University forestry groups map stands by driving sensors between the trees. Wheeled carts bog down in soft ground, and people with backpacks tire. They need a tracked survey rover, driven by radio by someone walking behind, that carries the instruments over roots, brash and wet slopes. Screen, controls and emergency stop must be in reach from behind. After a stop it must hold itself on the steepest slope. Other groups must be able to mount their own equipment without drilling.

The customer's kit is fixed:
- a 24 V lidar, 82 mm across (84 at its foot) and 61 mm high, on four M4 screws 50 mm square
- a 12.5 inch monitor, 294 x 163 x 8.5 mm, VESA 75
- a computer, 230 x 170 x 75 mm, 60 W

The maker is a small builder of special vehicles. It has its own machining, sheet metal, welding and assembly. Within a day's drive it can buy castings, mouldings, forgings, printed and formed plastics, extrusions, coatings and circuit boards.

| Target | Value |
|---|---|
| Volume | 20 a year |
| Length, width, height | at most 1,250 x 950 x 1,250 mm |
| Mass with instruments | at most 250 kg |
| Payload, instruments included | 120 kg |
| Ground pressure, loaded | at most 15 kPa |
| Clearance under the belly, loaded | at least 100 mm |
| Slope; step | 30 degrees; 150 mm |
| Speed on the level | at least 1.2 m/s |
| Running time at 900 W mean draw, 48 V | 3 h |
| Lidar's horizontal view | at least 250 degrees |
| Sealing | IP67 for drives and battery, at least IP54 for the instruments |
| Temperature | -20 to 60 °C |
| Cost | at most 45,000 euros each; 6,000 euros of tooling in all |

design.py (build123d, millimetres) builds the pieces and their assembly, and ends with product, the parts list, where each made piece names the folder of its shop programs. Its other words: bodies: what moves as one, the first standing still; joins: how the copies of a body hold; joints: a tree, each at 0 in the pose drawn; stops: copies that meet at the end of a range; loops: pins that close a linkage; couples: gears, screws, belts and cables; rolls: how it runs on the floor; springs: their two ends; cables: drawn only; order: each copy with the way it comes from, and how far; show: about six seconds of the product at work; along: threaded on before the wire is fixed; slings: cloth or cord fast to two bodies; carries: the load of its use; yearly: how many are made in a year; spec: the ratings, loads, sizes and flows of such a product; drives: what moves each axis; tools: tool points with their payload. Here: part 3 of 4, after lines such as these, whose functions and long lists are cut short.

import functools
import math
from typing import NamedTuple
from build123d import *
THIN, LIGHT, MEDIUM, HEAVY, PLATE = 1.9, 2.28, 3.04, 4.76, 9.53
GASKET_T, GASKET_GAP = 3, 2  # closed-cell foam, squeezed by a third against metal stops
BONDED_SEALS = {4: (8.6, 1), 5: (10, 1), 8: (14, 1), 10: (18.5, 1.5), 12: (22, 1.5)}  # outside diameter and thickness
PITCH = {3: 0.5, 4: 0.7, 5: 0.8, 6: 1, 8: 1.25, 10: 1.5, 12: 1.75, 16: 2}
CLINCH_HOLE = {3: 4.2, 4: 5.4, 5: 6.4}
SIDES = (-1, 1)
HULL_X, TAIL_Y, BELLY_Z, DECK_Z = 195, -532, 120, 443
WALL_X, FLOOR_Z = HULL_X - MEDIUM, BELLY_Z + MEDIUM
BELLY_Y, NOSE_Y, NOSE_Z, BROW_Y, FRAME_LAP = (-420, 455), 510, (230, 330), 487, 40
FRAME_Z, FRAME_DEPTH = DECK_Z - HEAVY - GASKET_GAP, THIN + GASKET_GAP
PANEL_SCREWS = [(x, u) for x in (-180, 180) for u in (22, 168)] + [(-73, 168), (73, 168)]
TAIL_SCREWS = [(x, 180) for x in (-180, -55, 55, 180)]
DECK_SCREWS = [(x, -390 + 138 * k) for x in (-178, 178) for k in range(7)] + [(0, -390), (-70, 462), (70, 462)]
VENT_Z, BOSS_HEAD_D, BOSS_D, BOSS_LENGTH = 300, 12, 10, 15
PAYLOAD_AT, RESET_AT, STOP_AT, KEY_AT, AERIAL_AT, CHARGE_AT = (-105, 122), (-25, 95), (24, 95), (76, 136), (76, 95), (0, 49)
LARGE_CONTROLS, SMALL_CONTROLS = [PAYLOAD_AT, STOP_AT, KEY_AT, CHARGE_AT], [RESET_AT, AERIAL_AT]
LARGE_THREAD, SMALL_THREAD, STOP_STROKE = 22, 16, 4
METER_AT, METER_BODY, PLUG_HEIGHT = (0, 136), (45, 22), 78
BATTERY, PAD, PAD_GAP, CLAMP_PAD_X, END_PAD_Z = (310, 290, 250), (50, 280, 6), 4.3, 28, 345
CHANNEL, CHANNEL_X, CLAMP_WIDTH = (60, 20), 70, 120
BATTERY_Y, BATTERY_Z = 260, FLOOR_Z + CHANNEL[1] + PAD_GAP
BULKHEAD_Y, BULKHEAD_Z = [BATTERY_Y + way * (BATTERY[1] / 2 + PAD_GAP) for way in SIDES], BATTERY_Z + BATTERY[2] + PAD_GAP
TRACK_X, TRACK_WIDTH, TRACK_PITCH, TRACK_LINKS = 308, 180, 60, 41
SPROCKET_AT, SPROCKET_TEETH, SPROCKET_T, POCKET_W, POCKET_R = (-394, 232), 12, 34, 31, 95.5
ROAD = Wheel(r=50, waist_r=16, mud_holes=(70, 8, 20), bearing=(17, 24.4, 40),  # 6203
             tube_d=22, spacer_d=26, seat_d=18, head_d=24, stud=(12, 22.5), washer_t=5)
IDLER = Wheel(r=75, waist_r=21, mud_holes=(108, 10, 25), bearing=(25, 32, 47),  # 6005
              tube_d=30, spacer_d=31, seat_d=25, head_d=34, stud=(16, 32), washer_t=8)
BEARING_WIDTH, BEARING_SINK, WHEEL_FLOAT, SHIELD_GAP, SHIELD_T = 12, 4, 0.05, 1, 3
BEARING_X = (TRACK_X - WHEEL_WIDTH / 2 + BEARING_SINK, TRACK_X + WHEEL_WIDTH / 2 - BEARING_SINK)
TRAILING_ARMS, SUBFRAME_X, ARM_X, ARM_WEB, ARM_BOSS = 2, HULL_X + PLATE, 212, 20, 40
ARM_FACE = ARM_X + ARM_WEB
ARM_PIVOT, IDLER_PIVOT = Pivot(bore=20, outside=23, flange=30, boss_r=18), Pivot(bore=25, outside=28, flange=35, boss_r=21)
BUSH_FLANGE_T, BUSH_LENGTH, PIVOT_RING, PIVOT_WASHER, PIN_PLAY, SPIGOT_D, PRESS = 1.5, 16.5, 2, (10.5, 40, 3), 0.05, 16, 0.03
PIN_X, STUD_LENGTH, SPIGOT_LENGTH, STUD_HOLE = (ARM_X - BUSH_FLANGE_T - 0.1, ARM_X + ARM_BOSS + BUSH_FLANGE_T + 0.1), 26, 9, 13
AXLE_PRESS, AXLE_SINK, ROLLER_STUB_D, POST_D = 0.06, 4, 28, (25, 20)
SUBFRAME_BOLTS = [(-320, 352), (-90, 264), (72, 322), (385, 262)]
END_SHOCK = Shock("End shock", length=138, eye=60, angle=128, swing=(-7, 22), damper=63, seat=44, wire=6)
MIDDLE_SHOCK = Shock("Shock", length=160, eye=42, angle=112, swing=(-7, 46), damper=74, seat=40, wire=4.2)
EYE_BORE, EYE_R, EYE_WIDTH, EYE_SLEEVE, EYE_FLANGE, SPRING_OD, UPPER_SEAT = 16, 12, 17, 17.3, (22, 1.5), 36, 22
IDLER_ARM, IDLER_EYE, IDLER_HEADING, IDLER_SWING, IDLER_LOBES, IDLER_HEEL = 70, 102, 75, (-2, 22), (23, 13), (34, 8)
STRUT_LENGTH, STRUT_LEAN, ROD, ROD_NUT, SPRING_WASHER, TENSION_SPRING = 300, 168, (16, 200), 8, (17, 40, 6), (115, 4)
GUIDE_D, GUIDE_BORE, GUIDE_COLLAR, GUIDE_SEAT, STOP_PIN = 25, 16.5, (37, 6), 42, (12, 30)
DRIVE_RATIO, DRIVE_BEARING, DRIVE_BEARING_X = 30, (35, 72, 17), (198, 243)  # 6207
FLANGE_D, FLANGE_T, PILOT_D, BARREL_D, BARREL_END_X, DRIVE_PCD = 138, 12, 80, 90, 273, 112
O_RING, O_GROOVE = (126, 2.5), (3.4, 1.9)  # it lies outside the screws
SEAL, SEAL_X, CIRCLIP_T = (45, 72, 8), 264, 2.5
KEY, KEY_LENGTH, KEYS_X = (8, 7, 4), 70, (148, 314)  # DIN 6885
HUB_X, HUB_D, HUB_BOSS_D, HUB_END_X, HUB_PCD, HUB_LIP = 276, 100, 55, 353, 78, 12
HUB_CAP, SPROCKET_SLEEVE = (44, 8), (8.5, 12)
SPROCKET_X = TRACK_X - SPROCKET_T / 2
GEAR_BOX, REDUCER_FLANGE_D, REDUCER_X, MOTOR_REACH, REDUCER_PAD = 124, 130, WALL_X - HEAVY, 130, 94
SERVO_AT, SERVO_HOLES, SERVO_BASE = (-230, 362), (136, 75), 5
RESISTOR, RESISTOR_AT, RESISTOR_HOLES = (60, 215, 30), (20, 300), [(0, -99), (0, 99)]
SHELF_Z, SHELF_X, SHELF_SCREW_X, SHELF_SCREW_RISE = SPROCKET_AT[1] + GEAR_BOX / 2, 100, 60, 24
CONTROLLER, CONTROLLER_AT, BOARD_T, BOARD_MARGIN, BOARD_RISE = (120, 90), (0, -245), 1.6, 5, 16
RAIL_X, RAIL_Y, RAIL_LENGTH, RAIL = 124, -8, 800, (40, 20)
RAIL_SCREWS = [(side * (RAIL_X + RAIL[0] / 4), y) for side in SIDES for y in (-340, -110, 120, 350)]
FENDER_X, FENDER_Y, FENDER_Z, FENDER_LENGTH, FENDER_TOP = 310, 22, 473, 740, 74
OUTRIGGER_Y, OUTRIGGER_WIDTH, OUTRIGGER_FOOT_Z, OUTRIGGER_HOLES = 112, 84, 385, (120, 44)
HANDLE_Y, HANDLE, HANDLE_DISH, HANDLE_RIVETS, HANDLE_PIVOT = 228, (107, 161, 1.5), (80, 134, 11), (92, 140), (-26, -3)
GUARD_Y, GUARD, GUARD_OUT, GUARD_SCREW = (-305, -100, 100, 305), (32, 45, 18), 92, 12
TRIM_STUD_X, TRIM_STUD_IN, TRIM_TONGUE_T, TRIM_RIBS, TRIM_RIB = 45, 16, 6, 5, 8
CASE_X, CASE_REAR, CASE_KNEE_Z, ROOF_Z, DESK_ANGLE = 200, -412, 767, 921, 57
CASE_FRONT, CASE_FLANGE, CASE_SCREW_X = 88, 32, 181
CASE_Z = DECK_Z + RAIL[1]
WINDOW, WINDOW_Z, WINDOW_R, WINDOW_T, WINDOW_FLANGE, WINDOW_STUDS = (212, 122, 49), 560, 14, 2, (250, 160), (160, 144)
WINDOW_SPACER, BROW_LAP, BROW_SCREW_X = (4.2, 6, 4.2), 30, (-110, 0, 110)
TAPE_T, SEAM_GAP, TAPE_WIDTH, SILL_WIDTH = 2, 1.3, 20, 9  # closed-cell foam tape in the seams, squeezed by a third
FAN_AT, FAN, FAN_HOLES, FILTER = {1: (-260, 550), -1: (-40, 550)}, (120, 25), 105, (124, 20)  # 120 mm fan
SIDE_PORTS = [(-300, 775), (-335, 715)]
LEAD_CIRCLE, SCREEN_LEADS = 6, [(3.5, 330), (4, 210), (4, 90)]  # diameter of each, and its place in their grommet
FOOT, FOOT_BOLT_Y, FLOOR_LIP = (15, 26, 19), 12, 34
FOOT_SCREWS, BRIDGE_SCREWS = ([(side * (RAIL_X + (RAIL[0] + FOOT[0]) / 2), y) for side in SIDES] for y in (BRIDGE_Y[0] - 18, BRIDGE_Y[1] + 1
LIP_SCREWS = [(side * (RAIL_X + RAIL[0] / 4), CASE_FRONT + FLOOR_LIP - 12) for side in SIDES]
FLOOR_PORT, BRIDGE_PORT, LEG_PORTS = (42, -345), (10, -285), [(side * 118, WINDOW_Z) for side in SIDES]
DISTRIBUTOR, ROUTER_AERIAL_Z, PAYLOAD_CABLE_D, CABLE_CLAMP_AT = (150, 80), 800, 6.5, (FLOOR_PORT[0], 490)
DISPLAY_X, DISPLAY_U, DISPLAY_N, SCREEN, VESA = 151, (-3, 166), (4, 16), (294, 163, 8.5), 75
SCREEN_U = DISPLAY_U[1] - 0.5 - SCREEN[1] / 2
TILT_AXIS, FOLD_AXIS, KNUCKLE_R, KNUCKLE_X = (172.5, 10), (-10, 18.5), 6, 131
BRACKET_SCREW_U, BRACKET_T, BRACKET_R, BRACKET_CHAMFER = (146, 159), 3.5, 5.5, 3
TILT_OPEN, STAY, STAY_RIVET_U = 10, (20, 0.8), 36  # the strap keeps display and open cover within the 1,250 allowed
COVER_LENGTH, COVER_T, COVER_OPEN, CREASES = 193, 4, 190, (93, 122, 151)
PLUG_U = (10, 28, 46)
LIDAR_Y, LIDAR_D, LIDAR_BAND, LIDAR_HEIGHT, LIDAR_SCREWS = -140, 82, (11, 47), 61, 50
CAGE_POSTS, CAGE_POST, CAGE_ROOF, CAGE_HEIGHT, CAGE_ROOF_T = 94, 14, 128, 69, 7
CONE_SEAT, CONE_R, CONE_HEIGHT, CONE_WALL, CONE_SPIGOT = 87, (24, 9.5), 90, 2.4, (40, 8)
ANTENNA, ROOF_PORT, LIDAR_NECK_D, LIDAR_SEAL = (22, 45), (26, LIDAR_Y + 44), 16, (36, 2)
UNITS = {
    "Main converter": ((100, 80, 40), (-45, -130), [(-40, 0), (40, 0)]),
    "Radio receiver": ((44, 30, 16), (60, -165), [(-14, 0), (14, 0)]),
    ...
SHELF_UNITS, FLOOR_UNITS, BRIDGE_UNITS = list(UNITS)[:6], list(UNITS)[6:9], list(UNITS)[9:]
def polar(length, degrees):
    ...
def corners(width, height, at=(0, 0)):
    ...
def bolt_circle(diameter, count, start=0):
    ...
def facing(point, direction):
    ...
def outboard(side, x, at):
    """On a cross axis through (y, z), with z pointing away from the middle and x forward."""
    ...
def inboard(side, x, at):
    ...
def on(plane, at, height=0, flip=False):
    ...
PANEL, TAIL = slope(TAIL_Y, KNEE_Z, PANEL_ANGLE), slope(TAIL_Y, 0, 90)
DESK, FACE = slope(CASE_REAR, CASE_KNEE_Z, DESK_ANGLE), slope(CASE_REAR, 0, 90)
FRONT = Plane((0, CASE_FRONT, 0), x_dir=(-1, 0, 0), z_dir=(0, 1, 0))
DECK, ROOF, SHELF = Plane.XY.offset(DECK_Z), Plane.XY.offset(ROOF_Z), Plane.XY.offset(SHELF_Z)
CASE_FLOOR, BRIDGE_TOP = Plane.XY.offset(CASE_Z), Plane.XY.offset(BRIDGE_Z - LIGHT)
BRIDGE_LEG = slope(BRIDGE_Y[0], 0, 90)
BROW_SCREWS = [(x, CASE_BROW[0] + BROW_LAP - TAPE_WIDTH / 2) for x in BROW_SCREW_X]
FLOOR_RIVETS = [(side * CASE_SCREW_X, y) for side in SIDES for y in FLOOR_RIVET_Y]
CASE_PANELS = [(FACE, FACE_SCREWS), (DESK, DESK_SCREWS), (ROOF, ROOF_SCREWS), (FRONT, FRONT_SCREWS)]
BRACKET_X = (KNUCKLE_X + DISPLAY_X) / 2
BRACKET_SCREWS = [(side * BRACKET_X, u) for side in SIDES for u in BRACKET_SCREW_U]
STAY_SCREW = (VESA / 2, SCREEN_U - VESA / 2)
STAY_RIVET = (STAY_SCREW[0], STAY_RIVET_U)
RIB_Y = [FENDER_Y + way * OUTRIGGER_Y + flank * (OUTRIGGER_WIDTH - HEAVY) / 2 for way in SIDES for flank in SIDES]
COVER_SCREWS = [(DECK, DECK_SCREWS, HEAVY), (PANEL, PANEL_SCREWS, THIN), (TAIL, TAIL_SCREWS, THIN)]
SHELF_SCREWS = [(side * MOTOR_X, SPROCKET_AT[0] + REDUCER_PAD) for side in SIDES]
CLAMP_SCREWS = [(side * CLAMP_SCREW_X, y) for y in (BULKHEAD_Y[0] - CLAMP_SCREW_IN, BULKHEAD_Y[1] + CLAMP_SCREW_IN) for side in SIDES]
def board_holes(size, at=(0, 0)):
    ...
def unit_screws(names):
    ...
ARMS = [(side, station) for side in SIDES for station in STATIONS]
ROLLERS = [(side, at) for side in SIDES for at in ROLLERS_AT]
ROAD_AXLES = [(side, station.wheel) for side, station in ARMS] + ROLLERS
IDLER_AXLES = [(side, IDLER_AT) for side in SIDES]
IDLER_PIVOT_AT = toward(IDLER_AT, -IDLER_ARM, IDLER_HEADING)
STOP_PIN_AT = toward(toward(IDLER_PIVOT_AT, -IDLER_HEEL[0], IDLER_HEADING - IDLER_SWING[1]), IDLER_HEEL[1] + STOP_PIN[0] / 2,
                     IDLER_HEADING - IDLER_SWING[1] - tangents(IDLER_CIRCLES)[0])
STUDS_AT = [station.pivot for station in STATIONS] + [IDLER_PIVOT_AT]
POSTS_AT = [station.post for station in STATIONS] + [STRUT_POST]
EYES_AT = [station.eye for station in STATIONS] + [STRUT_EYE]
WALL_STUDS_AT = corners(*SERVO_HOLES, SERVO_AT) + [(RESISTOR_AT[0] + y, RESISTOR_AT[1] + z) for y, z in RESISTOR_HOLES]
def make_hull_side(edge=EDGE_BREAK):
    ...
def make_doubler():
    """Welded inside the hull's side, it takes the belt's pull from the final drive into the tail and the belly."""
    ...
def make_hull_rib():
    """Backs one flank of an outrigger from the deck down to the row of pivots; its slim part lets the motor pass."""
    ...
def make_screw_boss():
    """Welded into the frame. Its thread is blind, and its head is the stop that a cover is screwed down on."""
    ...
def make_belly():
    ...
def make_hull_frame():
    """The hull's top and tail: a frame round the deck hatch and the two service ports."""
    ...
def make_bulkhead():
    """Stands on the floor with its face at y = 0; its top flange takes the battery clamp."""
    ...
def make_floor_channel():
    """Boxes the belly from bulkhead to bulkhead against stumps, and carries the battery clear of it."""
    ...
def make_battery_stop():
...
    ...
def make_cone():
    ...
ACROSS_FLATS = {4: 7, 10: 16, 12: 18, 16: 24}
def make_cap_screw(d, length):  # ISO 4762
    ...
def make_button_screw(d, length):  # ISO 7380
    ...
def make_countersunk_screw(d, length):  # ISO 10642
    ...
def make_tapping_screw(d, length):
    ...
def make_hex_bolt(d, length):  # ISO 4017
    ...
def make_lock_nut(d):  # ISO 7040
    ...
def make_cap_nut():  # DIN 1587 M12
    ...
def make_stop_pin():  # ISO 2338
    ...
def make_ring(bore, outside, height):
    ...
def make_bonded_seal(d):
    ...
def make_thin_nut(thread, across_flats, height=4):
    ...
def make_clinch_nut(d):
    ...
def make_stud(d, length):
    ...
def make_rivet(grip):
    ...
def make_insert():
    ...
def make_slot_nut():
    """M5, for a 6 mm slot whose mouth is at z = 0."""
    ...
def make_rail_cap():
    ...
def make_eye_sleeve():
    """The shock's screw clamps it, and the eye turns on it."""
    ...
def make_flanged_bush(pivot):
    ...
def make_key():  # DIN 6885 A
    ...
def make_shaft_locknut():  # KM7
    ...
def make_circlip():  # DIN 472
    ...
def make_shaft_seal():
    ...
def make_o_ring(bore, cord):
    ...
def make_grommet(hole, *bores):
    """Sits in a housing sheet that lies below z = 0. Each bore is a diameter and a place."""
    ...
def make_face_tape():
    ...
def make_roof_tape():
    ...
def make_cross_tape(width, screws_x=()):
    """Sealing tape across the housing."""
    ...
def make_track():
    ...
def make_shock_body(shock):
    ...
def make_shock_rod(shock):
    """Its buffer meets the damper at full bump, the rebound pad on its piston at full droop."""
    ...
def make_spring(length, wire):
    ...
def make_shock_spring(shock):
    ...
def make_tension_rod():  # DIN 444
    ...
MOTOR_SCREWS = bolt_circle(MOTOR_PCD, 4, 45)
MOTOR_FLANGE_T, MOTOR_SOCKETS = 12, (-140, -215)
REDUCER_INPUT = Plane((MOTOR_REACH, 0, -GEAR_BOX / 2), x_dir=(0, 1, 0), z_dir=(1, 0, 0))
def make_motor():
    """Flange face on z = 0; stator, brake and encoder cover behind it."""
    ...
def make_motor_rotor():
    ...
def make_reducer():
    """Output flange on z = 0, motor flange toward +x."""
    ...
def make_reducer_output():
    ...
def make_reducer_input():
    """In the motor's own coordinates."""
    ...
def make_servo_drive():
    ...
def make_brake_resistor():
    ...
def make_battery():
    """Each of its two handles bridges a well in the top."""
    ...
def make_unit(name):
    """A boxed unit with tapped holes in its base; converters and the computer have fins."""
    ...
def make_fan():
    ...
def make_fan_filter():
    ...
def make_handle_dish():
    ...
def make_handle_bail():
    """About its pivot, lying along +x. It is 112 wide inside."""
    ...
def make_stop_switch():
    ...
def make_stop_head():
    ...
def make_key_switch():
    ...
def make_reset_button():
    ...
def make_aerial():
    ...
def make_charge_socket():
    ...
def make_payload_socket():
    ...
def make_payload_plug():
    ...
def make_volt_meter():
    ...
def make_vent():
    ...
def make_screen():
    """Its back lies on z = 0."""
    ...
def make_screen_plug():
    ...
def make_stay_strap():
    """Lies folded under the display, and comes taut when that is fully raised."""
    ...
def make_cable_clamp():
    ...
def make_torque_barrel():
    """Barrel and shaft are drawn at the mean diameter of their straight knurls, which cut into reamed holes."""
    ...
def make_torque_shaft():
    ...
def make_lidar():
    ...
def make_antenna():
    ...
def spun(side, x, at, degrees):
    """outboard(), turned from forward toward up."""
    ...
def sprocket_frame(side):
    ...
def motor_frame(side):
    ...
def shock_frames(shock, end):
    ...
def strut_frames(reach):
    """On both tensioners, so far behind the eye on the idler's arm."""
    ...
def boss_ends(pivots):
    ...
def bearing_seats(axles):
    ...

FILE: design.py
def fender_frame(side):
    return Pos(side * FENDER_X, FENDER_Y, FENDER_Z) * Rot(0, 0, 90 - 90 * side)


def handle_frame(side, way):
    return Pos(side * FENDER_X, FENDER_Y + way * HANDLE_Y, FENDER_Z) * Rot(0, 0, 90 - 90 * side)


def servo_frame(side):
    return inboard(side, WALL_X, SERVO_AT)


def torque_frame(side, axis):
    return Location(DESK) * outboard(side, KNUCKLE_X, axis)


def unit_frame(name):
    plane, t = (SHELF, MEDIUM) if name in SHELF_UNITS else (CASE_FLOOR if name in FLOOR_UNITS else BRIDGE_TOP, LIGHT)
    return on(plane, UNITS[name][1], t)


def copies(shape, places):
    return [place * shape for place in places]


def unit(name):
    return unit_frame(name) * make_unit(name)


HANDLES = [(side, way) for side in SIDES for way in SIDES]
DRIVE_SEATS = [(side, x, SPROCKET_AT) for side in SIDES for x in DRIVE_BEARING_X]
SCREEN_N, WINDOW_N = DISPLAY_N[1] - SCREEN[2], WINDOW_T - LIGHT - WINDOW_SPACER[2]
RING_RISE, SPRING_END = (ARM_X - PIN_X[0]) / 2, GUIDE_SEAT + TENSION_SPRING[0]
FLANGE_SCREWS = [outboard(side, HULL_X + FLANGE_T, SPROCKET_AT) * Pos(at) for side in SIDES for at in bolt_circle(DRIVE_PCD, 6)]
SPROCKET_SCREWS = [sprocket_frame(side) * Pos(*at, SPROCKET_X) for side in SIDES for at in bolt_circle(HUB_PCD, 6, 30)]
SERVO_STUDS = [inboard(side, WALL_X, at) for side in SIDES for at in WALL_STUDS_AT]
SHOCK_EYES = [outboard(side, ARM_FACE, at) for side in SIDES for ends in zip(POSTS_AT, EYES_AT) for at in ends]
FOOT_BOLTS = [outboard(side, RAIL_X + RAIL[0] / 2, (y - FOOT_BOLT_Y, DECK_Z + RAIL[1] / 2)) for side, (_, y) in zip(SIDES, FOOT_SCREWS)]
BATTERY_PADS = [*[Pos(side * x, BATTERY_Y, z) for x, z in ((CHANNEL_X, FLOOR_Z + CHANNEL[1]), (CLAMP_PAD_X, BULKHEAD_Z - PAD[2])) for side in SIDES],
                *[facing((0, y, END_PAD_Z), (0, -way, 0)) * Rot(0, 0, 90) for way, y in zip(SIDES, BULKHEAD_Y)]]
ROOF_SEALS = [on(ROOF, at, -LIGHT, True) for size in (LIDAR_SCREWS, CAGE_POSTS) for at in corners(size, size, (0, LIDAR_Y))]
FANS = [inboard(-1, CASE_X - LIGHT, FAN_AT[-1]), outboard(1, CASE_X - LIGHT - FAN[1], FAN_AT[1])]  # both blow to the left: in at one wall, out at the other
WINDOW_SEATS = [on(FACE, at, -LIGHT, True) for at in corners(*WINDOW_STUDS, (0, WINDOW_Z))]
RAIL_UP, MIDDLE = Rot(90, 0, 0), (0, 0)

if __name__ == "__main__":
    assembly = Compound(children=[
        *copies(make_hull_side(), [Pos(side * (HULL_X - MEDIUM / 2), 0, 0) for side in SIDES]),  # Hull side
        *copies(make_doubler(), [Pos(side * (WALL_X - HEAVY / 2), 0, 0) for side in SIDES]),  # Doubler
        *copies(make_hull_rib(), [Pos(side * WALL_X, y, 0) * Rot(0, 0, 90 - 90 * side) for side in SIDES for y in RIB_Y]),  # Hull rib
        *copies(make_screw_boss(), [on(plane, at, -t - GASKET_GAP) for plane, screws, t in COVER_SCREWS for at in screws]),  # Screw boss
        Location() * make_belly(),  # Belly-1
        Location() * make_hull_frame(),  # Hull frame-1
        *copies(make_bulkhead(), [Pos(0, y, FLOOR_Z) * Rot(0, 0, turn) for y, turn in zip(BULKHEAD_Y, (0, 180))]),  # Bulkhead
        *copies(make_floor_channel(), [Pos(side * CHANNEL_X, BATTERY_Y, FLOOR_Z) for side in SIDES]),  # Floor channel
        *copies(make_battery_stop(), [Pos(side * (BATTERY[0] / 2 + 1.5), BATTERY_Y, FLOOR_Z) * Rot(0, 0, 90 - 90 * side) for side in SIDES]),  # Battery stop
        *copies(make_outrigger(), [Pos(0, FENDER_Y + way * OUTRIGGER_Y, 0) * Rot(0, 0, 90 - 90 * side) for side, way in HANDLES]),  # Outrigger
        facing((0, NOSE_Y, VENT_Z), (0, 1, 0)) * make_vent(),  # Vent-1
        facing((0, NOSE_Y - MEDIUM, VENT_Z), (0, -1, 0)) * make_thin_nut(12, 17),  # Vent nut-1

        *copies(make_bearing_housing(), [outboard(side, 0, SPROCKET_AT) for side in SIDES]),  # Bearing housing
        *copies(make_o_ring(*O_RING), [outboard(side, HULL_X + O_GROOVE[1] / 2, SPROCKET_AT) for side in SIDES]),  # Flange O-ring
        *copies(make_bonded_seal(8), FLANGE_SCREWS),  # Flange seal
        *copies(make_cap_screw(8, 35), [place * Pos(0, 0, BONDED_SEALS[8][1]) for place in FLANGE_SCREWS]),  # Flange screw
        *copies(make_output_shaft(), map(sprocket_frame, SIDES)),  # Output shaft
        *copies(make_ring(DRIVE_BEARING[0], 47, DRIVE_BEARING[2]), [outboard(*seat) for seat in DRIVE_SEATS]),  # Output bearing inner
        *copies(make_ring(47, *DRIVE_BEARING[1:]), [outboard(*seat) for seat in DRIVE_SEATS]),  # Output bearing outer
        *copies(make_shaft_spacer(), map(sprocket_frame, SIDES)),  # Shaft spacer
        *copies(make_housing_spacer(), [outboard(side, 0, SPROCKET_AT) for side in SIDES]),  # Housing spacer
        *copies(make_shaft_locknut(), [inboard(side, DRIVE_BEARING_X[0], SPROCKET_AT) for side in SIDES]),  # Shaft locknut
        *copies(make_circlip(), [outboard(side, CIRCLIP_X, SPROCKET_AT) for side in SIDES]),  # Circlip
        *copies(make_shaft_seal(), [outboard(side, SEAL_X, SPROCKET_AT) for side in SIDES]),  # Shaft seal
        *copies(make_key(), [sprocket_frame(side) * Pos(0, 0, KEYS_X[0]) for side in SIDES]),  # Reducer key
        *copies(make_key(), [sprocket_frame(side) * Pos(0, 0, KEYS_X[1]) for side in SIDES]),  # Hub key
        *copies(make_sprocket_hub(), map(sprocket_frame, SIDES)),  # Sprocket hub
        *copies(make_sprocket(), [sprocket_frame(side) * Pos(0, 0, SPROCKET_X) for side in SIDES]),  # Sprocket
        *copies(make_sprocket_ring(), [sprocket_frame(side) * Pos(0, 0, SPROCKET_X + SPROCKET_T) for side in SIDES]),  # Sprocket ring
        *copies(make_sprocket_sleeve(), SPROCKET_SCREWS),  # Sprocket sleeve
        *copies(make_cap_screw(8, 50), [place * Pos(0, 0, SPROCKET_T + MEDIUM) for place in SPROCKET_SCREWS]),  # Sprocket screw
        *copies(make_hub_cap(), [outboard(side, HUB_END_X, SPROCKET_AT) for side in SIDES]),  # Hub cap
        *copies(make_hex_bolt(12, 30), [outboard(side, HUB_END_X + HUB_CAP[1], SPROCKET_AT) for side in SIDES]),  # Hub bolt
        *copies(make_reducer(), [outboard(side, REDUCER_X, SPROCKET_AT) for side in SIDES]),  # Reducer
        *copies(make_reducer_output(), [sprocket_frame(side) * Pos(0, 0, REDUCER_X) for side in SIDES]),  # Reducer output
        *copies(make_reducer_input(), map(motor_frame, SIDES)),  # Reducer input
        *copies(make_motor(), map(motor_frame, SIDES)),  # Motor
        *copies(make_motor_rotor(), map(motor_frame, SIDES)),  # Motor rotor
        *copies(make_cap_screw(8, 25), [motor_frame(side) * on(Plane.XY, at, -MOTOR_FLANGE_T, True) for side in SIDES for at in MOTOR_SCREWS]),  # Motor screw

        *copies(make_subframe(), [Pos(side * (HULL_X + PLATE / 2), 0, 0) for side in SIDES]),  # Subframe
        *copies(make_shock_post(), [outboard(side, SUBFRAME_X, at) for side in SIDES for at in POSTS_AT]),  # Shock post
        *copies(make_roller_axle(), [outboard(side, SUBFRAME_X, at) for side, at in ROLLERS]),  # Roller axle

        *copies(make_pivot_pin(), [outboard(side, SUBFRAME_X, s.pivot) for side, s in ARMS]),  # Pivot pin
        *copies(make_idler_pin(), [outboard(side, SUBFRAME_X, IDLER_PIVOT_AT) for side in SIDES]),  # Idler pin
        *copies(make_stop_pin(), [outboard(side, HULL_X, STOP_PIN_AT) for side in SIDES]),  # Stop pin
        *copies(make_bonded_seal(12), [inboard(side, WALL_X, at) for side in SIDES for at in STUDS_AT]),  # Stud seal
        *copies(make_cap_nut(), [inboard(side, WALL_X - BONDED_SEALS[12][1], at) for side in SIDES for at in STUDS_AT]),  # Subframe nut
        *copies(make_bonded_seal(10), [inboard(side, WALL_X, at) for side in SIDES for at in SUBFRAME_BOLTS]),  # Bolt seal
        *copies(make_hex_bolt(10, 16), [inboard(side, WALL_X - BONDED_SEALS[10][1], at) for side in SIDES for at in SUBFRAME_BOLTS]),  # Subframe bolt
        *copies(make_swing_arm(), [spun(side, ARM_X, s.pivot, s.heading) for side, s in ARMS]),  # Swing arm
        *copies(make_idler_arm(), [spun(side, ARM_X, IDLER_PIVOT_AT, IDLER_HEADING) for side in SIDES]),  # Idler arm
        *copies(make_flanged_bush(ARM_PIVOT), boss_ends(STUDS_AT[:-1])),  # Arm bush
        *copies(make_flanged_bush(IDLER_PIVOT), boss_ends([IDLER_PIVOT_AT])),  # Idler bush
        *copies(make_o_ring(ARM_PIVOT.flange, PIVOT_RING), [place * Pos(0, 0, RING_RISE) for place in boss_ends(STUDS_AT[:-1])]),  # Arm O-ring
        *copies(make_o_ring(IDLER_PIVOT.flange, PIVOT_RING), [place * Pos(0, 0, RING_RISE) for place in boss_ends([IDLER_PIVOT_AT])]),  # Idler O-ring
        *copies(make_ring(*PIVOT_WASHER), [outboard(side, PIN_X[1], at) for side in SIDES for at in STUDS_AT]),  # Pivot washer
        *copies(make_button_screw(10, 16), [outboard(side, PIN_X[1] + PIVOT_WASHER[2], at) for side in SIDES for at in STUDS_AT]),  # Pivot screw
        *copies(make_shock_body(MIDDLE_SHOCK), shock_frames(MIDDLE_SHOCK, "post")),  # Shock damper
        *copies(make_shock_rod(MIDDLE_SHOCK), shock_frames(MIDDLE_SHOCK, "eye")),  # Shock rod
        *copies(make_shock_spring(MIDDLE_SHOCK), [place * Pos(0, 0, MIDDLE_SHOCK.seat) for place in shock_frames(MIDDLE_SHOCK, "eye")]),  # Shock spring
        *copies(make_shock_body(END_SHOCK), shock_frames(END_SHOCK, "post")),  # End shock damper
        *copies(make_shock_rod(END_SHOCK), shock_frames(END_SHOCK, "eye")),  # End shock rod
        *copies(make_shock_spring(END_SHOCK), [place * Pos(0, 0, END_SHOCK.seat) for place in shock_frames(END_SHOCK, "eye")]),  # End shock spring
        *copies(make_eye_sleeve(), SHOCK_EYES),  # Eye sleeve
        *copies(make_hex_bolt(10, 35), [place * Pos(0, 0, EYE_SLEEVE + EYE_FLANGE[1]) for place in SHOCK_EYES]),  # Shock screw
        *copies(make_spring_guide(), strut_frames(0)),  # Spring guide
        *copies(make_spring(*TENSION_SPRING), strut_frames(GUIDE_SEAT)),  # Idler spring
        *copies(make_ring(*SPRING_WASHER), strut_frames(SPRING_END)),  # Seat washer
        *copies(make_thin_nut(ROD[0], ACROSS_FLATS[ROD[0]], ROD_NUT), [place * Pos(0, 0, k * ROD_NUT) for place in strut_frames(SPRING_END + SPRING_WASHER[2]) for k in range(2)]),  # Tension nut
        *copies(make_tension_rod(), strut_frames(STRUT_LENGTH)),  # Tension screw
        *copies(make_wheel_axle(), [outboard(side, ARM_X + AXLE_SINK, s.wheel) for side, s in ARMS]),  # Wheel axle
        *copies(make_axle_spacer(), [outboard(side, ARM_FACE, s.wheel) for side, s in ARMS]),  # Axle spacer
        *copies(make_road_wheel(), [outboard(side, TRACK_X, at) for side, at in ROAD_AXLES]),  # Road wheel
        *copies(make_ring(*ROAD.bearing[:2], BEARING_WIDTH), bearing_seats(ROAD_AXLES)),  # Wheel bearing inner
        *copies(make_ring(*ROAD.bearing[1:], BEARING_WIDTH), bearing_seats(ROAD_AXLES)),  # Wheel bearing outer
        *copies(make_bearing_spacer(), [outboard(side, BEARING_X[0] + BEARING_WIDTH, at) for side, at in ROAD_AXLES]),  # Bearing spacer
        *copies(make_wheel_washer(), [inboard(side, BEARING_X[1], at) for side, at in ROAD_AXLES]),  # Wheel washer
        *copies(make_lock_nut(ROAD.stud[0]), [outboard(side, BEARING_X[1] + ROAD.washer_t, at) for side, at in ROAD_AXLES]),  # Wheel nut
        *copies(make_idler_axle(), [outboard(side, ARM_X + AXLE_SINK, at) for side, at in IDLER_AXLES]),  # Idler axle
        *copies(make_idler_spacer(), [outboard(side, ARM_FACE, at) for side, at in IDLER_AXLES]),  # Idler spacer
        *copies(make_idler_wheel(), [outboard(side, TRACK_X, at) for side, at in IDLER_AXLES]),  # Idler wheel
        *copies(make_ring(*IDLER.bearing[:2], BEARING_WIDTH), bearing_seats(IDLER_AXLES)),  # Idler bearing inner
        *copies(make_ring(*IDLER.bearing[1:], BEARING_WIDTH), bearing_seats(IDLER_AXLES)),  # Idler bearing outer
        *copies(make_idler_tube(), [outboard(side, BEARING_X[0] + BEARING_WIDTH, at) for side, at in IDLER_AXLES]),  # Idler tube
        *copies(make_idler_washer(), [inboard(side, BEARING_X[1], at) for side, at in IDLER_AXLES]),  # Idler washer
        *copies(make_lock_nut(IDLER.stud[0]), [outboard(side, BEARING_X[1] + IDLER.washer_t, at) for side, at in IDLER_AXLES]),  # Idler nut
        *copies(make_track(), [Pos(side * TRACK_X, 0, 0) for side in SIDES]),  # Track

        *copies(make_servo_drive(), map(servo_frame, SIDES)),  # Servo drive
        *copies(make_brake_resistor(), [inboard(side, WALL_X, RESISTOR_AT) for side in SIDES]),  # Brake resistor
        *copies(make_stud(4, 16), [place * Pos(0, 0, -MEDIUM) for place in SERVO_STUDS]),  # Servo stud
        *copies(make_lock_nut(4), [place * Pos(0, 0, SERVO_BASE) for place in SERVO_STUDS]),  # Servo nut
        Location(SHELF) * make_equipment_plate(),  # Equipment plate-1
        *copies(make_clinch_nut(5), [facing((side * SHELF_SCREW_X, BULKHEAD_Y[0] - 2 * MEDIUM, SHELF_Z + SHELF_SCREW_RISE), (0, -1, 0)) for side in SIDES]),  # Plate nut
        *copies(make_button_screw(5, 12), [*[on(SHELF, at, MEDIUM) for at in SHELF_SCREWS], *[facing((side * SHELF_SCREW_X, BULKHEAD_Y[0], SHELF_Z + SHELF_SCREW_RISE), (0, 1, 0)) for side in SIDES]]),  # Plate screw
        *copies(make_ring(3, CLINCH_HOLE[3], BOARD_RISE), [*[on(SHELF, at) for at in board_holes(CONTROLLER, CONTROLLER_AT)], *[on(BRIDGE_LEG, at, -LIGHT) for at in board_holes(DISTRIBUTOR, (0, WINDOW_Z))]]),  # Board standoff
        on(SHELF, CONTROLLER_AT, BOARD_RISE) * make_controller_board(),  # Controller board-1
        on(BRIDGE_LEG, (0, WINDOW_Z), BOARD_RISE - LIGHT) * make_distribution_board(),  # Distribution board-1
        *copies(make_button_screw(3, 8), [*[on(SHELF, at, BOARD_RISE + BOARD_T) for at in board_holes(CONTROLLER, CONTROLLER_AT)], *[on(BRIDGE_LEG, at, BOARD_RISE - LIGHT + BOARD_T) for at in board_holes(DISTRIBUTOR, (0, WINDOW_Z))]]),  # Board screw
        unit("Main converter"),  # Main converter-1
        unit("Radio receiver"),  # Radio receiver-1
        unit("Contactor"),  # Contactor-1
        unit("Fuse holder"),  # Fuse holder-1
        unit("Branch fuse holder"),  # Branch fuse holder-1
        unit("Safety relay"),  # Safety relay-1
        unit("Computer"),  # Computer-1
        unit("12 V converter"),  # 12 V converter-1
        unit("5 V converter"),  # 5 V converter-1
        unit("Router"),  # Router-1
        unit("CAN adapter"),  # CAN adapter-1
        unit("Inertial unit"),  # Inertial unit-1
        unit("Lidar interface"),  # Lidar interface-1
        unit("Satellite receiver"),  # Satellite receiver-1
        *copies(make_button_screw(4, 8), [on(plane, at, 0, True) for plane, names in ((SHELF, SHELF_UNITS), (CASE_FLOOR, FLOOR_UNITS), (BRIDGE_TOP, BRIDGE_UNITS)) for at in unit_screws(names)]),  # Unit screw
        *copies(make_battery_pad(), BATTERY_PADS),  # Battery pad
        Pos(0, BATTERY_Y, BATTERY_Z) * make_battery(),  # Battery-1
        *copies(make_clinch_nut(5), [on(Plane.XY, at, BULKHEAD_Z - MEDIUM, True) for at in CLAMP_SCREWS]),  # Bulkhead nut
        Pos(0, 0, BULKHEAD_Z) * make_battery_clamp(),  # Battery clamp-1
        *copies(make_button_screw(5, 10), [Pos(*at, BULKHEAD_Z + MEDIUM) for at in CLAMP_SCREWS]),  # Battery screw

        on(PANEL, (0, 0), -FRAME_DEPTH) * make_panel_gasket(),  # Panel gasket-1
        on(TAIL, (0, 0), -FRAME_DEPTH) * make_tail_gasket(),  # Tail gasket-1
        Location() * make_rear_panel(),  # Rear panel-1
        *copies(make_button_screw(5, 10), [*[on(PANEL, at) for at in PANEL_SCREWS], *[on(TAIL, at) for at in TAIL_SCREWS]]),  # Panel screw
        on(PANEL, PAYLOAD_AT) * make_payload_socket(),  # Payload socket-1
        on(PANEL, PAYLOAD_AT) * make_payload_plug(),  # Payload plug-1
        on(PANEL, STOP_AT) * make_stop_switch(),  # Stop switch-1
        on(PANEL, STOP_AT) * make_stop_head(),  # Stop button-1
        on(PANEL, KEY_AT) * make_key_switch(),  # Key switch-1
        on(PANEL, CHARGE_AT) * make_charge_socket(),  # Charge socket-1
        on(PANEL, RESET_AT) * make_reset_button(),  # Reset button-1
        on(PANEL, METER_AT) * make_volt_meter(),  # Volt meter-1
        *copies(make_aerial(), [on(PANEL, AERIAL_AT), on(FRONT, (0, ROUTER_AERIAL_Z))]),  # Aerial
        *copies(make_thin_nut(LARGE_THREAD, 26), [on(PANEL, at, -THIN, True) for at in LARGE_CONTROLS]),  # Large panel nut
        *copies(make_thin_nut(SMALL_THREAD, 19), [*[on(PANEL, at, -THIN, True) for at in SMALL_CONTROLS], on(FRONT, (0, ROUTER_AERIAL_Z), -LIGHT, True)]),  # Small panel nut

        Pos(0, 0, FRAME_Z) * make_deck_gasket(),  # Deck gasket-1
        Location(DECK) * make_deck_lid(),  # Deck lid-1
        *copies(make_button_screw(5, 12), [on(DECK, at) for at in DECK_SCREWS]),  # Deck screw
        *copies(make_deck_rail(), [on(DECK, (side * RAIL_X, RAIL_Y), RAIL[1] / 2) * RAIL_UP for side in SIDES]),  # Deck rail
        *copies(make_rail_cap(), [facing((side * RAIL_X, RAIL_Y + way * RAIL_LENGTH / 2, DECK_Z + RAIL[1] / 2), (0, way, 0)) for side, way in HANDLES]),  # Rail cap
        *copies(make_slot_nut(), [*[on(DECK, at, 0, True) for at in RAIL_SCREWS], *[place * Rot(0, 0, 90) for place in FOOT_BOLTS], *[on(CASE_FLOOR, at) for at in LIP_SCREWS]]),  # Slot nut
        *copies(make_bonded_seal(5), [on(DECK, at, -HEAVY, True) for at in RAIL_SCREWS]),  # Rail seal
        *copies(make_cap_screw(5, 10), [on(DECK, at, -HEAVY - BONDED_SEALS[5][1], True) for at in RAIL_SCREWS]),  # Rail screw

        *copies(make_fender(), map(fender_frame, SIDES)),  # Fender
        *copies(make_button_screw(5, 10), [fender_frame(side) * Pos(at) for side in SIDES for at in FENDER_SCREWS]),  # Fender screw
        *copies(make_skirt(), map(fender_frame, SIDES)),  # Skirt
        *copies(make_clinch_nut(5), [fender_frame(side) * on(FENDER_SKIRT, at, -MEDIUM, True) for side in SIDES for at in SKIRT_SCREWS]),  # Skirt nut
        *copies(make_button_screw(5, 10), [fender_frame(side) * on(FENDER_SKIRT, at, LIGHT) for side in SIDES for at in SKIRT_SCREWS]),  # Skirt screw
        *copies(make_fender_trim(), [fender_frame(side) * Rot(0, 0, turn) * Pos(0, -FENDER_LENGTH / 2, 0) for side in SIDES for turn in (0, 180)]),  # Fender trim
        *copies(make_stud(4, 16), [*[fender_frame(side) * on(Plane.XY, at, 0, True) for side in SIDES for at in TRIM_STUDS], *[on(FACE, at, 0, True) for at in corners(*WINDOW_STUDS, (0, WINDOW_Z))]]),  # Clinch stud
        *copies(make_lock_nut(4), [*[fender_frame(side) * on(Plane.XY, at, -MEDIUM - TRIM_TONGUE_T, True) for side in SIDES for at in TRIM_STUDS], *[place * Pos(0, 0, WINDOW_SPACER[2] + 0.8) for place in WINDOW_SEATS]]),  # Stud nut
        *copies(make_guard_block(), [fender_frame(side) * on(CHAMFER, (0, y)) for side in SIDES for y in GUARD_Y]),  # Guard block
        *copies(make_tapping_screw(3.5, 13), [fender_frame(side) * on(CHAMFER, at, -MEDIUM, True) for side in SIDES for at in GUARD_SCREWS]),  # Guard screw
        *copies(make_handle_dish(), [handle_frame(*handle) for handle in HANDLES]),  # Handle dish
        *copies(make_handle_bail(), [handle_frame(*handle) * Pos(HANDLE_PIVOT[0], 0, HANDLE_PIVOT[1]) for handle in HANDLES]),  # Handle bail
        *copies(make_rivet(HANDLE[2] + MEDIUM), [fender_frame(side) * Pos(*at, HANDLE[2]) for side in SIDES for at in FENDER_RIVETS]),  # Handle rivet

        Location(CASE_FLOOR) * make_housing_floor(),  # Housing floor-1
        *copies(make_housing_foot(), [on(CASE_FLOOR, at) for at in FOOT_SCREWS]),  # Housing foot
        *copies(make_clinch_nut(5), [on(CASE_FLOOR, at, 0, True) for at in BRIDGE_SCREWS]),  # Floor nut
        *copies(make_button_screw(5, 12), [on(CASE_FLOOR, at, 2 * LIGHT) for at in FOOT_SCREWS + BRIDGE_SCREWS]),  # Foot screw
        *copies(make_cap_screw(5, 20), [place * Pos(0, 0, FOOT[0]) for place in FOOT_BOLTS]),  # Foot bolt
        *copies(make_ring(5.3, 10, 1), [on(CASE_FLOOR, at, LIGHT) for at in LIP_SCREWS]),  # Lip washer
        *copies(make_cap_screw(5, 8), [on(CASE_FLOOR, at, LIGHT + 1) for at in LIP_SCREWS]),  # Lip screw
        Location() * make_left_wall(),  # Left wall-1
        Location() * make_right_wall(),  # Right wall-1
        *copies(make_rivet(2 * LIGHT), [on(CASE_FLOOR, at, 2 * LIGHT) for at in FLOOR_RIVETS]),  # Floor rivet
        *copies(make_clinch_nut(4), [on(plane, at, -LIGHT - LAP_DROP, True) for plane, screws in [*CASE_PANELS, (ROOF, BROW_SCREWS)] for at in screws]),  # Wall nut
        *copies(make_button_screw(4, 10), [on(plane, at) for plane, screws in [*CASE_PANELS, (ROOF, BROW_SCREWS)] for at in screws]),  # Housing screw
        *copies(make_face_tape(), [Pos(side * CASE_SCREW_X, 0, 0) for side in SIDES]),  # Face tape
        *copies(make_roof_tape(), [Pos(side * CASE_SCREW_X, 0, 0) for side in SIDES]),  # Roof tape
        on(ROOF, (0, BROW_SCREWS[0][1]), -LIGHT, True) * make_cross_tape(TAPE_WIDTH, BROW_SCREW_X),  # Brow tape-1
        *copies(make_cross_tape(SILL_WIDTH), [on(FACE, (0, CASE_Z + SILL_WIDTH / 2), -LIGHT, True), on(CASE_FLOOR, (0, CASE_FRONT - LIGHT / 2), LIGHT)]),  # Sill tape
        *copies(make_fan(), FANS),  # Fan
        *copies(make_fan_filter(), [outboard(side, CASE_X, FAN_AT[side]) for side in SIDES]),  # Fan filter
        *copies(make_cap_screw(4, 35), [inboard(side, CASE_X - LIGHT - FAN[1], at) for side in SIDES for at in corners(FAN_HOLES, FAN_HOLES, FAN_AT[side])]),  # Fan screw
        outboard(1, CASE_X, SIDE_PORTS[0]) * make_grommet(LARGE_PORT_D, *[(d + 0.3, polar(LEAD_CIRCLE / 2, place)) for d, place in SCREEN_LEADS]),  # Lead grommet-1
        on(CASE_FLOOR, FLOOR_PORT, LIGHT) * make_grommet(LARGE_PORT_D, (PAYLOAD_CABLE_D, MIDDLE)),  # Floor grommet-1
        on(BRIDGE_LEG, CABLE_CLAMP_AT, -LIGHT, True) * make_cable_clamp(),  # Cable clamp-1
        on(BRIDGE_LEG, CABLE_CLAMP_AT) * make_button_screw(4, 8),  # Cable screw-1
        *copies(make_grommet(BRIDGE_PORT_D, (32, MIDDLE)), [on(BRIDGE_LEG, at) for at in LEG_PORTS]),  # Bridge grommet
        outboard(1, CASE_X, SIDE_PORTS[1]) * make_grommet(SMALL_PORT_D, (4.2, MIDDLE)),  # Fan grommet-1
        on(ROOF, ROOF_PORT) * make_grommet(SMALL_PORT_D, (2.8, MIDDLE)),  # Roof grommet-1
        Location() * make_bridge(),  # Bridge-1
        Location() * make_housing_roof(),  # Housing roof-1
        Location() * make_housing_face(),  # Housing face-1
        on(FACE, (0, WINDOW_Z), -LIGHT - GASKET_T) * make_window_gasket(),  # Window gasket-1
        on(FACE, (0, WINDOW_Z), WINDOW_N) * make_window(),  # Window-1
        *copies(make_window_spacer(), WINDOW_SEATS),  # Window spacer
        *copies(make_ring(4.3, 9, 0.8), [place * Pos(0, 0, WINDOW_SPACER[2]) for place in WINDOW_SEATS]),  # Window washer

        *copies(make_display_bracket(), [on(DESK, (side * BRACKET_X, 0)) for side in SIDES]),  # Display bracket
        *copies(make_clinch_nut(3), [on(DESK, at, -LIGHT, True) for at in BRACKET_SCREWS]),  # Bracket nut
        *copies(make_countersunk_screw(3, 10), [on(DESK, at, BRACKET_T) for at in BRACKET_SCREWS]),  # Bracket screw
        Location(DESK) * make_display_shell(),  # Display shell-1
        on(DESK, (0, SCREEN_U), SCREEN_N) * make_screen(),  # Screen-1
        *copies(make_button_screw(4, 8), [on(DESK, at, DISPLAY_N[0], True) for at in corners(VESA, VESA, (0, SCREEN_U))]),  # Screen screw
        *copies(make_screen_plug(), [Location(DESK) * outboard(1, SCREEN[0] / 2, (u, SCREEN_N + SCREEN[2] / 2)) for u in PLUG_U]),  # Screen plug
        Location(DESK) * Pos(0, *FOLD_AXIS) * Rot(COVER_OPEN, 0, 0) * make_display_cover(),  # Display cover-1
        *copies(make_torque_barrel(), [torque_frame(side, TILT_AXIS) for side in SIDES]),  # Tilt barrel
        *copies(make_torque_shaft(), [torque_frame(side, TILT_AXIS) for side in SIDES]),  # Tilt shaft
        *copies(make_torque_barrel(), [torque_frame(side, FOLD_AXIS) for side in SIDES]),  # Fold barrel
        *copies(make_torque_shaft(), [torque_frame(side, FOLD_AXIS) for side in SIDES]),  # Fold shaft
        on(DESK, (STAY_SCREW[0], 0)) * make_stay_strap(),  # Stay strap-1
        on(DESK, STAY_RIVET, STAY[1]) * make_rivet(STAY[1] + LIGHT),  # Stay rivet-1

        on(ROOF, (0, LIDAR_Y)) * make_lidar(),  # Lidar-1
        on(ROOF, (0, LIDAR_Y), LIDAR_BAND[0]) * make_ring(LIDAR_D - 6, LIDAR_D - 1, LIDAR_BAND[1] - LIDAR_BAND[0]),  # Lidar window-1
        on(ROOF, (0, LIDAR_Y)) * make_lidar_cage(),  # Lidar cage-1
        *copies(make_insert(), [on(ROOF, at, 0, True) for at in corners(CAGE_POSTS, CAGE_POSTS, (0, LIDAR_Y))]),  # Cage insert
        on(ROOF, (0, LIDAR_Y), -LIGHT, True) * make_lidar_seal(),  # Lidar seal-1
        *copies(make_bonded_seal(4), ROOF_SEALS),  # Roof seal
        *copies(make_button_screw(4, 10), [place * Pos(0, 0, BONDED_SEALS[4][1]) for place in ROOF_SEALS]),  # Roof screw
        on(ROOF, (0, LIDAR_Y), CONE_SEAT) * make_antenna(),  # Satellite antenna-1
        on(ROOF, (0, LIDAR_Y), CONE_SEAT) * make_cone(),  # Cone-1
    ])


# ---------------------------------------------------------------- the product

STEEL, STRONG, HUB_STEEL, SHAFT_STEEL = "mild steel S235", "structural steel S355", "steel C45", "alloy steel 42CrMo4"
ALU_SHEET, ALU, STRONG_ALU, ANODISED = "aluminium 5052-H32", "aluminium 6061-T6", "aluminium 7075-T6", "black anodised aluminium"
WHITE, BLACK, ORANGE, NYLON, RUBBER = "#eceef2 paint", "#1c1d20 paint", "#e2501c paint", "#26272b plastic", "black rubber"
ZINC, STAINLESS, FOAM = "zinc steel", "stainless steel", ("foam", "black foam")  # the foam is closed-cell EPDM

MADE = {
    "Hull side": (STEEL, WHITE), "Belly": (STEEL, WHITE), "Hull frame": (STEEL, WHITE), "Bulkhead": (STEEL, WHITE), "Battery stop": (STEEL, WHITE),
    "Doubler": (STEEL, WHITE), "Hull rib": (STEEL, WHITE), "Screw boss": (STEEL, WHITE), "Floor channel": (STEEL, WHITE),
    "Outrigger": (STRONG, WHITE), "Rear panel": (STEEL, WHITE), "Deck lid": (ALU_SHEET, WHITE), "Deck rail": ("aluminium 6063-T6", "aluminium"),
    "Deck gasket": FOAM, "Panel gasket": FOAM, "Tail gasket": FOAM, "Window gasket": FOAM, "Battery pad": FOAM, "Lidar seal": ("rubber EPDM", RUBBER),
    "Battery clamp": (ALU_SHEET, "aluminium"), "Equipment plate": (ALU_SHEET, "aluminium"),
    "Controller board": ("FR4", "green plastic"), "Distribution board": ("FR4", "green plastic"),
    "Fender": (ALU_SHEET, WHITE), "Skirt": (ALU_SHEET, ORANGE), "Fender trim": ("PA12", NYLON), "Guard block": ("PA12", NYLON),
    "Subframe": (STRONG, BLACK), "Shock post": (STRONG, BLACK), "Roller axle": (STRONG, BLACK), "Spring guide": (STRONG, ZINC),
    "Pivot pin": (SHAFT_STEEL, "nickel"), "Swing arm": (STRONG_ALU, ANODISED), "Wheel axle": (SHAFT_STEEL, ZINC), "Axle spacer": (ALU, "aluminium"),
    "Road wheel": (ALU, ANODISED), "Bearing spacer": (STEEL, ZINC), "Wheel washer": (STRONG, ZINC),
    "Idler pin": (SHAFT_STEEL, "nickel"), "Idler arm": (STRONG_ALU, ANODISED), "Idler axle": (SHAFT_STEEL, ZINC), "Idler spacer": (STRONG, ZINC),
    "Idler wheel": (ALU, ANODISED), "Idler tube": (STRONG, ZINC), "Idler washer": (STRONG, ZINC),
    "Bearing housing": (ALU, ANODISED), "Output shaft": (SHAFT_STEEL, "steel"),
    "Shaft spacer": (STEEL, "steel"), "Housing spacer": (ALU, "aluminium"), "Hub cap": (HUB_STEEL, ZINC), "Sprocket sleeve": (HUB_STEEL, ZINC),
    "Sprocket hub": (HUB_STEEL, ZINC), "Sprocket": ("HDPE", "black plastic"), "Sprocket ring": (STEEL, ZINC),
    "Housing floor": (ALU_SHEET, WHITE), "Left wall": (ALU_SHEET, WHITE), "Right wall": (ALU_SHEET, WHITE), "Housing roof": (ALU_SHEET, WHITE),
    "Housing face": (ALU_SHEET, WHITE), "Housing foot": (ALU, "aluminium"), "Window spacer": (ALU, "aluminium"),
    "Bridge": (ALU_SHEET, BLACK), "Window": ("PC", "#2a2620 clear plastic"),
    "Display shell": ("PA12", NYLON), "Display bracket": (ALU, ANODISED), "Display cover": ("PA12", "#34363f plastic"), "Lidar cage": ("PA12", NYLON),
    "Cone": ("ASA", "#ff6a28 plastic"),
}

STANDARD = {
    "Flange screw": "ISO4762 M8x35", "Sprocket screw": "ISO4762 M8x50", "Motor screw": "ISO4762 M8x25", "Shock screw": "ISO4017 M10x35",
    "Foot bolt": "ISO4762 M5x20", "Rail screw": "ISO4762 M5x10", "Fan screw": "ISO4762 M4x35", "Hub bolt": "ISO4017 M12x30",
    "Subframe bolt": "ISO4017 M10x16", "Lip screw": "ISO4762 M5x8", "Pivot screw": "ISO7380 M10x16", "Bracket screw": "ISO10642 M3x10",
    "Plate screw": "ISO7380 M5x12", "Deck screw": "ISO7380 M5x12", "Board screw": "ISO7380 M3x8", "Housing screw": "ISO7380 M4x10",
    **dict.fromkeys(("Battery screw", "Panel screw", "Fender screw", "Skirt screw"), "ISO7380 M5x10"),
    **dict.fromkeys(("Unit screw", "Screen screw", "Cable screw"), "ISO7380 M4x8"), "Roof screw": "ISO7380 M4x10", "Foot screw": "ISO7380 M5x12",
    "Guard screw": "TAPPING 3.5x13", "Subframe nut": "DIN1587 M12", "Wheel nut": "ISO7040 M12", "Idler nut": "ISO7040 M16", "Tension nut": "ISO4035 M16",
    "Stud nut": "ISO10511 M4", "Servo nut": "ISO10511 M4", "Servo stud": "STUD M4x16", "Bulkhead nut": "CLINCH M5", "Window washer": "ISO7089 M4",
    "Lip washer": "ISO7089 M5", "Floor nut": "CLINCH M5", "Plate nut": "CLINCH M5", "Skirt nut": "CLINCH M5", "Wall nut": "CLINCH M4", "Bracket nut": "CLINCH M3",
    "Clinch stud": "STUD M4x16", "Board standoff": f"STANDOFF M3x{BOARD_RISE}", "Cage insert": "INSERT M4x8",
    "Handle rivet": f"RIVET 4x{HANDLE[2] + MEDIUM:.2f}", "Floor rivet": f"RIVET 4x{2 * LIGHT:.2f}", "Stay rivet": f"RIVET 4x{STAY[1] + LIGHT:.2f}",
    "Stop pin": f"ISO2338 {STOP_PIN[0]}x{STOP_PIN[1]}", "Flange O-ring": f"ORING {O_RING[0]}x{O_RING[1]}",
    "Arm O-ring": f"ORING {ARM_PIVOT.flange}x{PIVOT_RING}", "Idler O-ring": f"ORING {IDLER_PIVOT.flange}x{PIVOT_RING}",
}
A2 = {"finish": STAINLESS, "material": "stainless steel"}

LOCKED = ("Flange screw", "Sprocket screw", "Motor screw", "Shock screw", "Subframe bolt", "Rail screw", "Hub bolt", "Pivot screw", "Plate screw", "Deck screw",
          "Housing screw", "Battery screw", "Panel screw", "Fender screw", "Skirt screw", "Unit screw", "Screen screw", "Roof screw", "Foot screw", "Foot bolt",
          "Lip screw", "Subframe nut")
SCREW_GRADES = {"ISO7380": A2, "ISO10642": A2, "ISO4762": {"finish": ZINC}}


def bought(name, finish, material, grams, threads=(), **more):
    return {"bought": name, "finish": finish, "material": material, "grams": grams, **({"threads": list(threads)} if threads else {}), **more}


def thread(d, start, end, male=False, pitch=None):
    return {"male": male, "d": d, "pitch": pitch or PITCH[d], "from": list(start), "to": list(end)}


def tapped(d, points, depth, plane=Plane.XY):
    return [thread(d, plane.from_local_coords(at), plane.from_local_coords((*at, depth))) for at in points]


def neck(d, male=True, length=12):
    return [thread(d, (0, 0, 0), (0, 0, -length if male else 4), male, 1)]


def boxed(name, description, finish, grams):
    return bought(description, finish, "aluminium", grams, tapped(4, UNITS[name][2], 8))


MOTOR = "brushless servo motor 48 V 1500 W, 5 N m at 3000 rpm, 12.5 N m peak, 4000 rpm at most, 110 flange, with 2500 line encoder and 8 N m spring brake on its own leads"
REDUCER = "right-angle planetary gearbox 30:1, 200 N m, 400 N m peak, 30 mm hollow output"
SOFT_SHOCK = "coil-over shock absorber 165 x 38, bushed eyes, compression spring 4.2 x 36 x 114, 14 N/mm"
STIFF_SHOCK = "coil-over shock absorber 143 x 25, bushed eyes, compression spring 6 x 36 x 79, 80 N/mm"
FLIP_HANDLE = "recessed sprung flip handle 107 x 161"
STOP_BUTTON = "emergency stop button 22 mm, latching, two NC contacts, IP67"
LIDAR = "3D lidar scanner, 16 lines, 24 V 14 W, IP68"
BOUGHT = {
    "Track": bought("rubber track belt 180 x 60 x 41, aramid cords", "#242326 rubber", "rubber", 10500),
    "Motor": bought(MOTOR, BLACK, "aluminium", 5600), "Motor rotor": bought(MOTOR, "steel", "steel", 1900),
    "Reducer": bought(REDUCER, "#8c9199 paint", "aluminium", 4600, [*tapped(8, bolt_circle(DRIVE_PCD, 6), -16), *tapped(8, MOTOR_SCREWS, -16, REDUCER_INPUT), *[
        thread(5, (REDUCER_PAD, side * GEAR_BOX / 2, -GEAR_BOX / 2), (REDUCER_PAD, side * (GEAR_BOX / 2 - 12), -GEAR_BOX / 2)) for side in SIDES]]),
    "Reducer output": bought(REDUCER, "steel", "steel", 1100), "Reducer input": bought(REDUCER, "steel", "steel", 700),
    "Output bearing inner": bought("ball bearing 6207-2RS, 35 x 72 x 17", "steel", "steel", 90),
    "Output bearing outer": bought("ball bearing 6207-2RS, 35 x 72 x 17", "steel", "steel", 200),
    "Shaft locknut": bought("self-locking bearing nut KM7 M35x1.5", "steel", "steel", 55, [thread(35, (0, 0, 0), (0, 0, 8), pitch=1.5)]),
    "Circlip": bought("circlip DIN 472 72 x 2.5", "blackened steel", "spring steel", 18, flexible=True),
    "Shaft seal": bought("double-lip shaft seal 45 x 72 x 8 NBR", RUBBER, "rubber NBR", 25),
    **dict.fromkeys(("Reducer key", "Hub key"), bought("parallel key DIN 6885 A 8 x 7 x 70", "steel", "steel", 30)),
    **{f"{kind} bearing {ring}": bought(f"ball bearing {size}", "steel", "steel", mass) for kind, size, grams in (
        ("Wheel", "6203-2RS C3, 17 x 40 x 12", (20, 45)), ("Idler", "6005-2RS C3, 25 x 47 x 12", (28, 52))) for ring, mass in zip(("inner", "outer"), grams)},
    **{name: bought(f"bonded sealing washer M{d}, steel and NBR", ZINC, "steel", grams) for name, d, grams in (
        ("Roof seal", 4, 0.3), ("Rail seal", 5, 0.4), ("Flange seal", 8, 0.7), ("Bolt seal", 10, 1.9), ("Stud seal", 12, 2.7))},
    "Pivot washer": bought("large washer 10.5 x 40 x 3", STAINLESS, "stainless steel", 28),
    "Arm bush": bought("flanged plain bush 20 x 23 x 16.5, fibre-filled bearing polymer, 80 MPa", "#55585c plastic", "PA66", 3),
    "Idler bush": bought("flanged plain bush 25 x 28 x 16.5, fibre-filled bearing polymer, 80 MPa", "#55585c plastic", "PA66", 4),
    "Shock damper": bought(SOFT_SHOCK, BLACK, "aluminium", 125), "Shock rod": bought(SOFT_SHOCK, "chrome", "steel", 90),
    "Shock spring": bought(SOFT_SHOCK, "#d6a62c paint", "spring steel", 100),
    "End shock damper": bought(STIFF_SHOCK, BLACK, "aluminium", 110), "End shock rod": bought(STIFF_SHOCK, "chrome", "steel", 90),
    "End shock spring": bought(STIFF_SHOCK, "#d6a62c paint", "spring steel", 165),
    "Eye sleeve": bought("flanged mounting sleeve of a shock eye, 10 x 16", STAINLESS, "stainless steel", 20),
    "Tension screw": bought("eye bolt DIN 444 LB M16 x 200", ZINC, "steel", 330, [thread(ROD[0], (0, 0, -20), (0, 0, -ROD[1]), True)]),
    "Idler spring": bought("compression spring 4 x 36 x 158, 7 N/mm", "#d6a62c paint", "spring steel", 130),
    "Seat washer": bought("heavy washer DIN 7349 M16", ZINC, "steel", 48),
    "Servo drive": bought("servo drive 48 V 40 A, 100 A peak, CAN, with safe torque off, brake chopper and brake output", "#23324a paint", "aluminium", 650),
    "Brake resistor": bought("braking resistor 2 ohm 300 W, 3 kW for 5 s, aluminium case with thermal switch", "aluminium", "aluminium", 550),
    "Safety relay": boxed("Safety relay", "safety relay 24 V 3 W, two channels, six NO contacts", "#d8b21c plastic", 300),
    "Battery": bought("lithium battery 48 V 60 Ah with BMS protection, thermistor and two top handles", "#2b4a8c paint", "aluminium", 28000),
    "Main converter": boxed("Main converter", "DC converter 48 V to 24 V 360 W, fused input", "aluminium", 550),
    "Radio receiver": boxed("Radio receiver", "radio control receiver 2.4 GHz 5 V, external antenna", "black plastic", 20),
    "Contactor": boxed("Contactor", "contactor 48 V 150 A, 24 V 6 W coil, with precharge", "black plastic", 420),
    "Fuse holder": boxed("Fuse holder", "fuse block 100 A with branches of 10 A and 20 A", "#b32a22 plastic", 160),
    "Branch fuse holder": boxed("Branch fuse holder", "blade fuse block 24 V with minus bus, branches of 10 A and 3 A", "black plastic", 60),
    "Computer": boxed("Computer", "industrial computer 24 V 60 W, 8 GB, 128 GB SSD", "#3b3e44 paint", 2600),
    "12 V converter": boxed("12 V converter", "DC converter 24 V to 12 V 60 W", "aluminium", 260),
    "5 V converter": boxed("5 V converter", "DC converter 24 V to 5 V 25 W", "aluminium", 110),
    "Router": boxed("Router", "cellular router 12 V 5 W, external antenna", "#23324a paint", 290),
    "CAN adapter": boxed("CAN adapter", "USB to CAN adapter", "black plastic", 60),
    "Inertial unit": boxed("Inertial unit", "nine-axis inertial sensor, USB", ORANGE, 55),
    "Lidar interface": boxed("Lidar interface", "lidar interface box 24 V, Ethernet", "aluminium", 180),
    "Satellite receiver": boxed("Satellite receiver", "RTK satellite receiver, USB, external antenna", "#b32a22 paint", 110),
    "Vent": bought("membrane vent M12x1, IP68", "black plastic", "PA6", 4, neck(12, length=10)),
    "Vent nut": bought("panel nut M12x1", STAINLESS, "stainless steel", 4, neck(12, False)),
    "Large panel nut": bought("panel nut M22x1", STAINLESS, "stainless steel", 7, neck(LARGE_THREAD, False)),
    "Small panel nut": bought("panel nut M16x1", STAINLESS, "stainless steel", 4, neck(SMALL_THREAD, False)),
    "Payload socket": bought("circular socket, 4 pins, 24 V 15 A and CAN, IP67", STAINLESS, "stainless steel", 40, neck(LARGE_THREAD)),
    "Payload plug": bought("angled circular plug, 4 pins, push-pull latch, IP67", "black plastic", "PA6", 55),
    "Stop switch": bought(STOP_BUTTON, "black plastic", "PA6", 35, neck(LARGE_THREAD)), "Stop button": bought(STOP_BUTTON, "#e0262c plastic", "PA6", 10),
    "Key switch": bought("key switch 22 mm 48 V 10 A, IP67", STAINLESS, "stainless steel", 60, neck(LARGE_THREAD)),
    "Charge socket": bought("charging socket 58 V 20 A with cap, IP67", "black plastic", "PA6", 40, neck(LARGE_THREAD)),
    "Reset button": bought("push button 16 mm with green ring lamp, IP67", "#a9c4b4 metal", "stainless steel", 18, neck(SMALL_THREAD)),
    "Volt meter": bought("snap-in panel volt meter 48 V, IP67", "#15142c plastic", "PC", 22),
    "Aerial": bought("low-profile panel antenna 0.7 to 2.7 GHz, IP67", "black plastic", "ASA", 25, neck(SMALL_THREAD)),
    "Slot nut": bought("T-slot nut M5, 6 mm slot", ZINC, "steel", 3, [thread(5, (0, 0, -0.8), (0, 0, -5.4))]),
    "Rail cap": bought("profile end cap 40 x 20", "#3a3a40 plastic", "PA6", 3),
    "Handle dish": bought(FLIP_HANDLE, "#55565c paint", "steel", 230), "Handle bail": bought(FLIP_HANDLE, BLACK, "steel", 110),
    "Fan": bought("fan 120 x 25, 24 V 3 W", "black plastic", "PBT", 160),
    "Fan filter": bought("louvred filter hood with the terminal of a 120 mm fan, 24 V", "black plastic", "ASA", 90, tapped(4, corners(FAN_HOLES, FAN_HOLES), 12)),
    "Floor grommet": bought("grommet 18 x 6.5", RUBBER, "rubber EPDM", 2), "Bridge grommet": bought("grommet 40 x 32", RUBBER, "rubber EPDM", 5),
    "Fan grommet": bought("grommet 10 x 4", RUBBER, "rubber EPDM", 1), "Roof grommet": bought("grommet 10 x 2.8", RUBBER, "rubber EPDM", 1),
    "Lead grommet": bought("slit grommet 18 for three leads", RUBBER, "rubber EPDM", 2),
    **{f"{seam} tape": bought(f"self-adhesive closed-cell EPDM foam tape {width} x {TAPE_T}", "black foam", "foam", grams)
       for seam, width, grams in (("Face", TAPE_WIDTH, 3), ("Roof", TAPE_WIDTH, 5), ("Brow", TAPE_WIDTH, 2.4), ("Sill", SILL_WIDTH, 1))},
    "Cable clamp": bought("stand-off clamp for a 6.5 mm cable, M4 insert", "black plastic", "PA6", 5, tapped(4, [MIDDLE], 8)),
    "Stay strap": bought("webbing stay strap 20 x 0.8 with two eyelets", "black fabric", "fabric", 1, flexible=True),
    "Screen": bought("flat monitor 12.5 inch 5 V 8 W, VESA 75", "#565a72 paint", "aluminium", 520, tapped(4, corners(VESA, VESA), 6)),
    "Screen plug": bought("USB-C plug of a monitor lead", "black plastic", "PVC", 4),
    **{f"{hinge} {part}": bought(f"torque hinge insert 8 mm, {torque} N m, knurled", "blackened steel", "steel", grams)
       for hinge, torque in (("Tilt", 2.2), ("Fold", 0.5)) for part, grams in (("barrel", 5), ("shaft", 3))},
    "Lidar": bought(LIDAR, "aluminium", "aluminium", 420, tapped(4, corners(LIDAR_SCREWS, LIDAR_SCREWS), 8)), "Lidar window": bought(LIDAR, "#0c1714 plastic", "PC", 30),
    "Satellite antenna": bought("helical satellite antenna, 22 x 45", "black plastic", "ASA", 18),
}
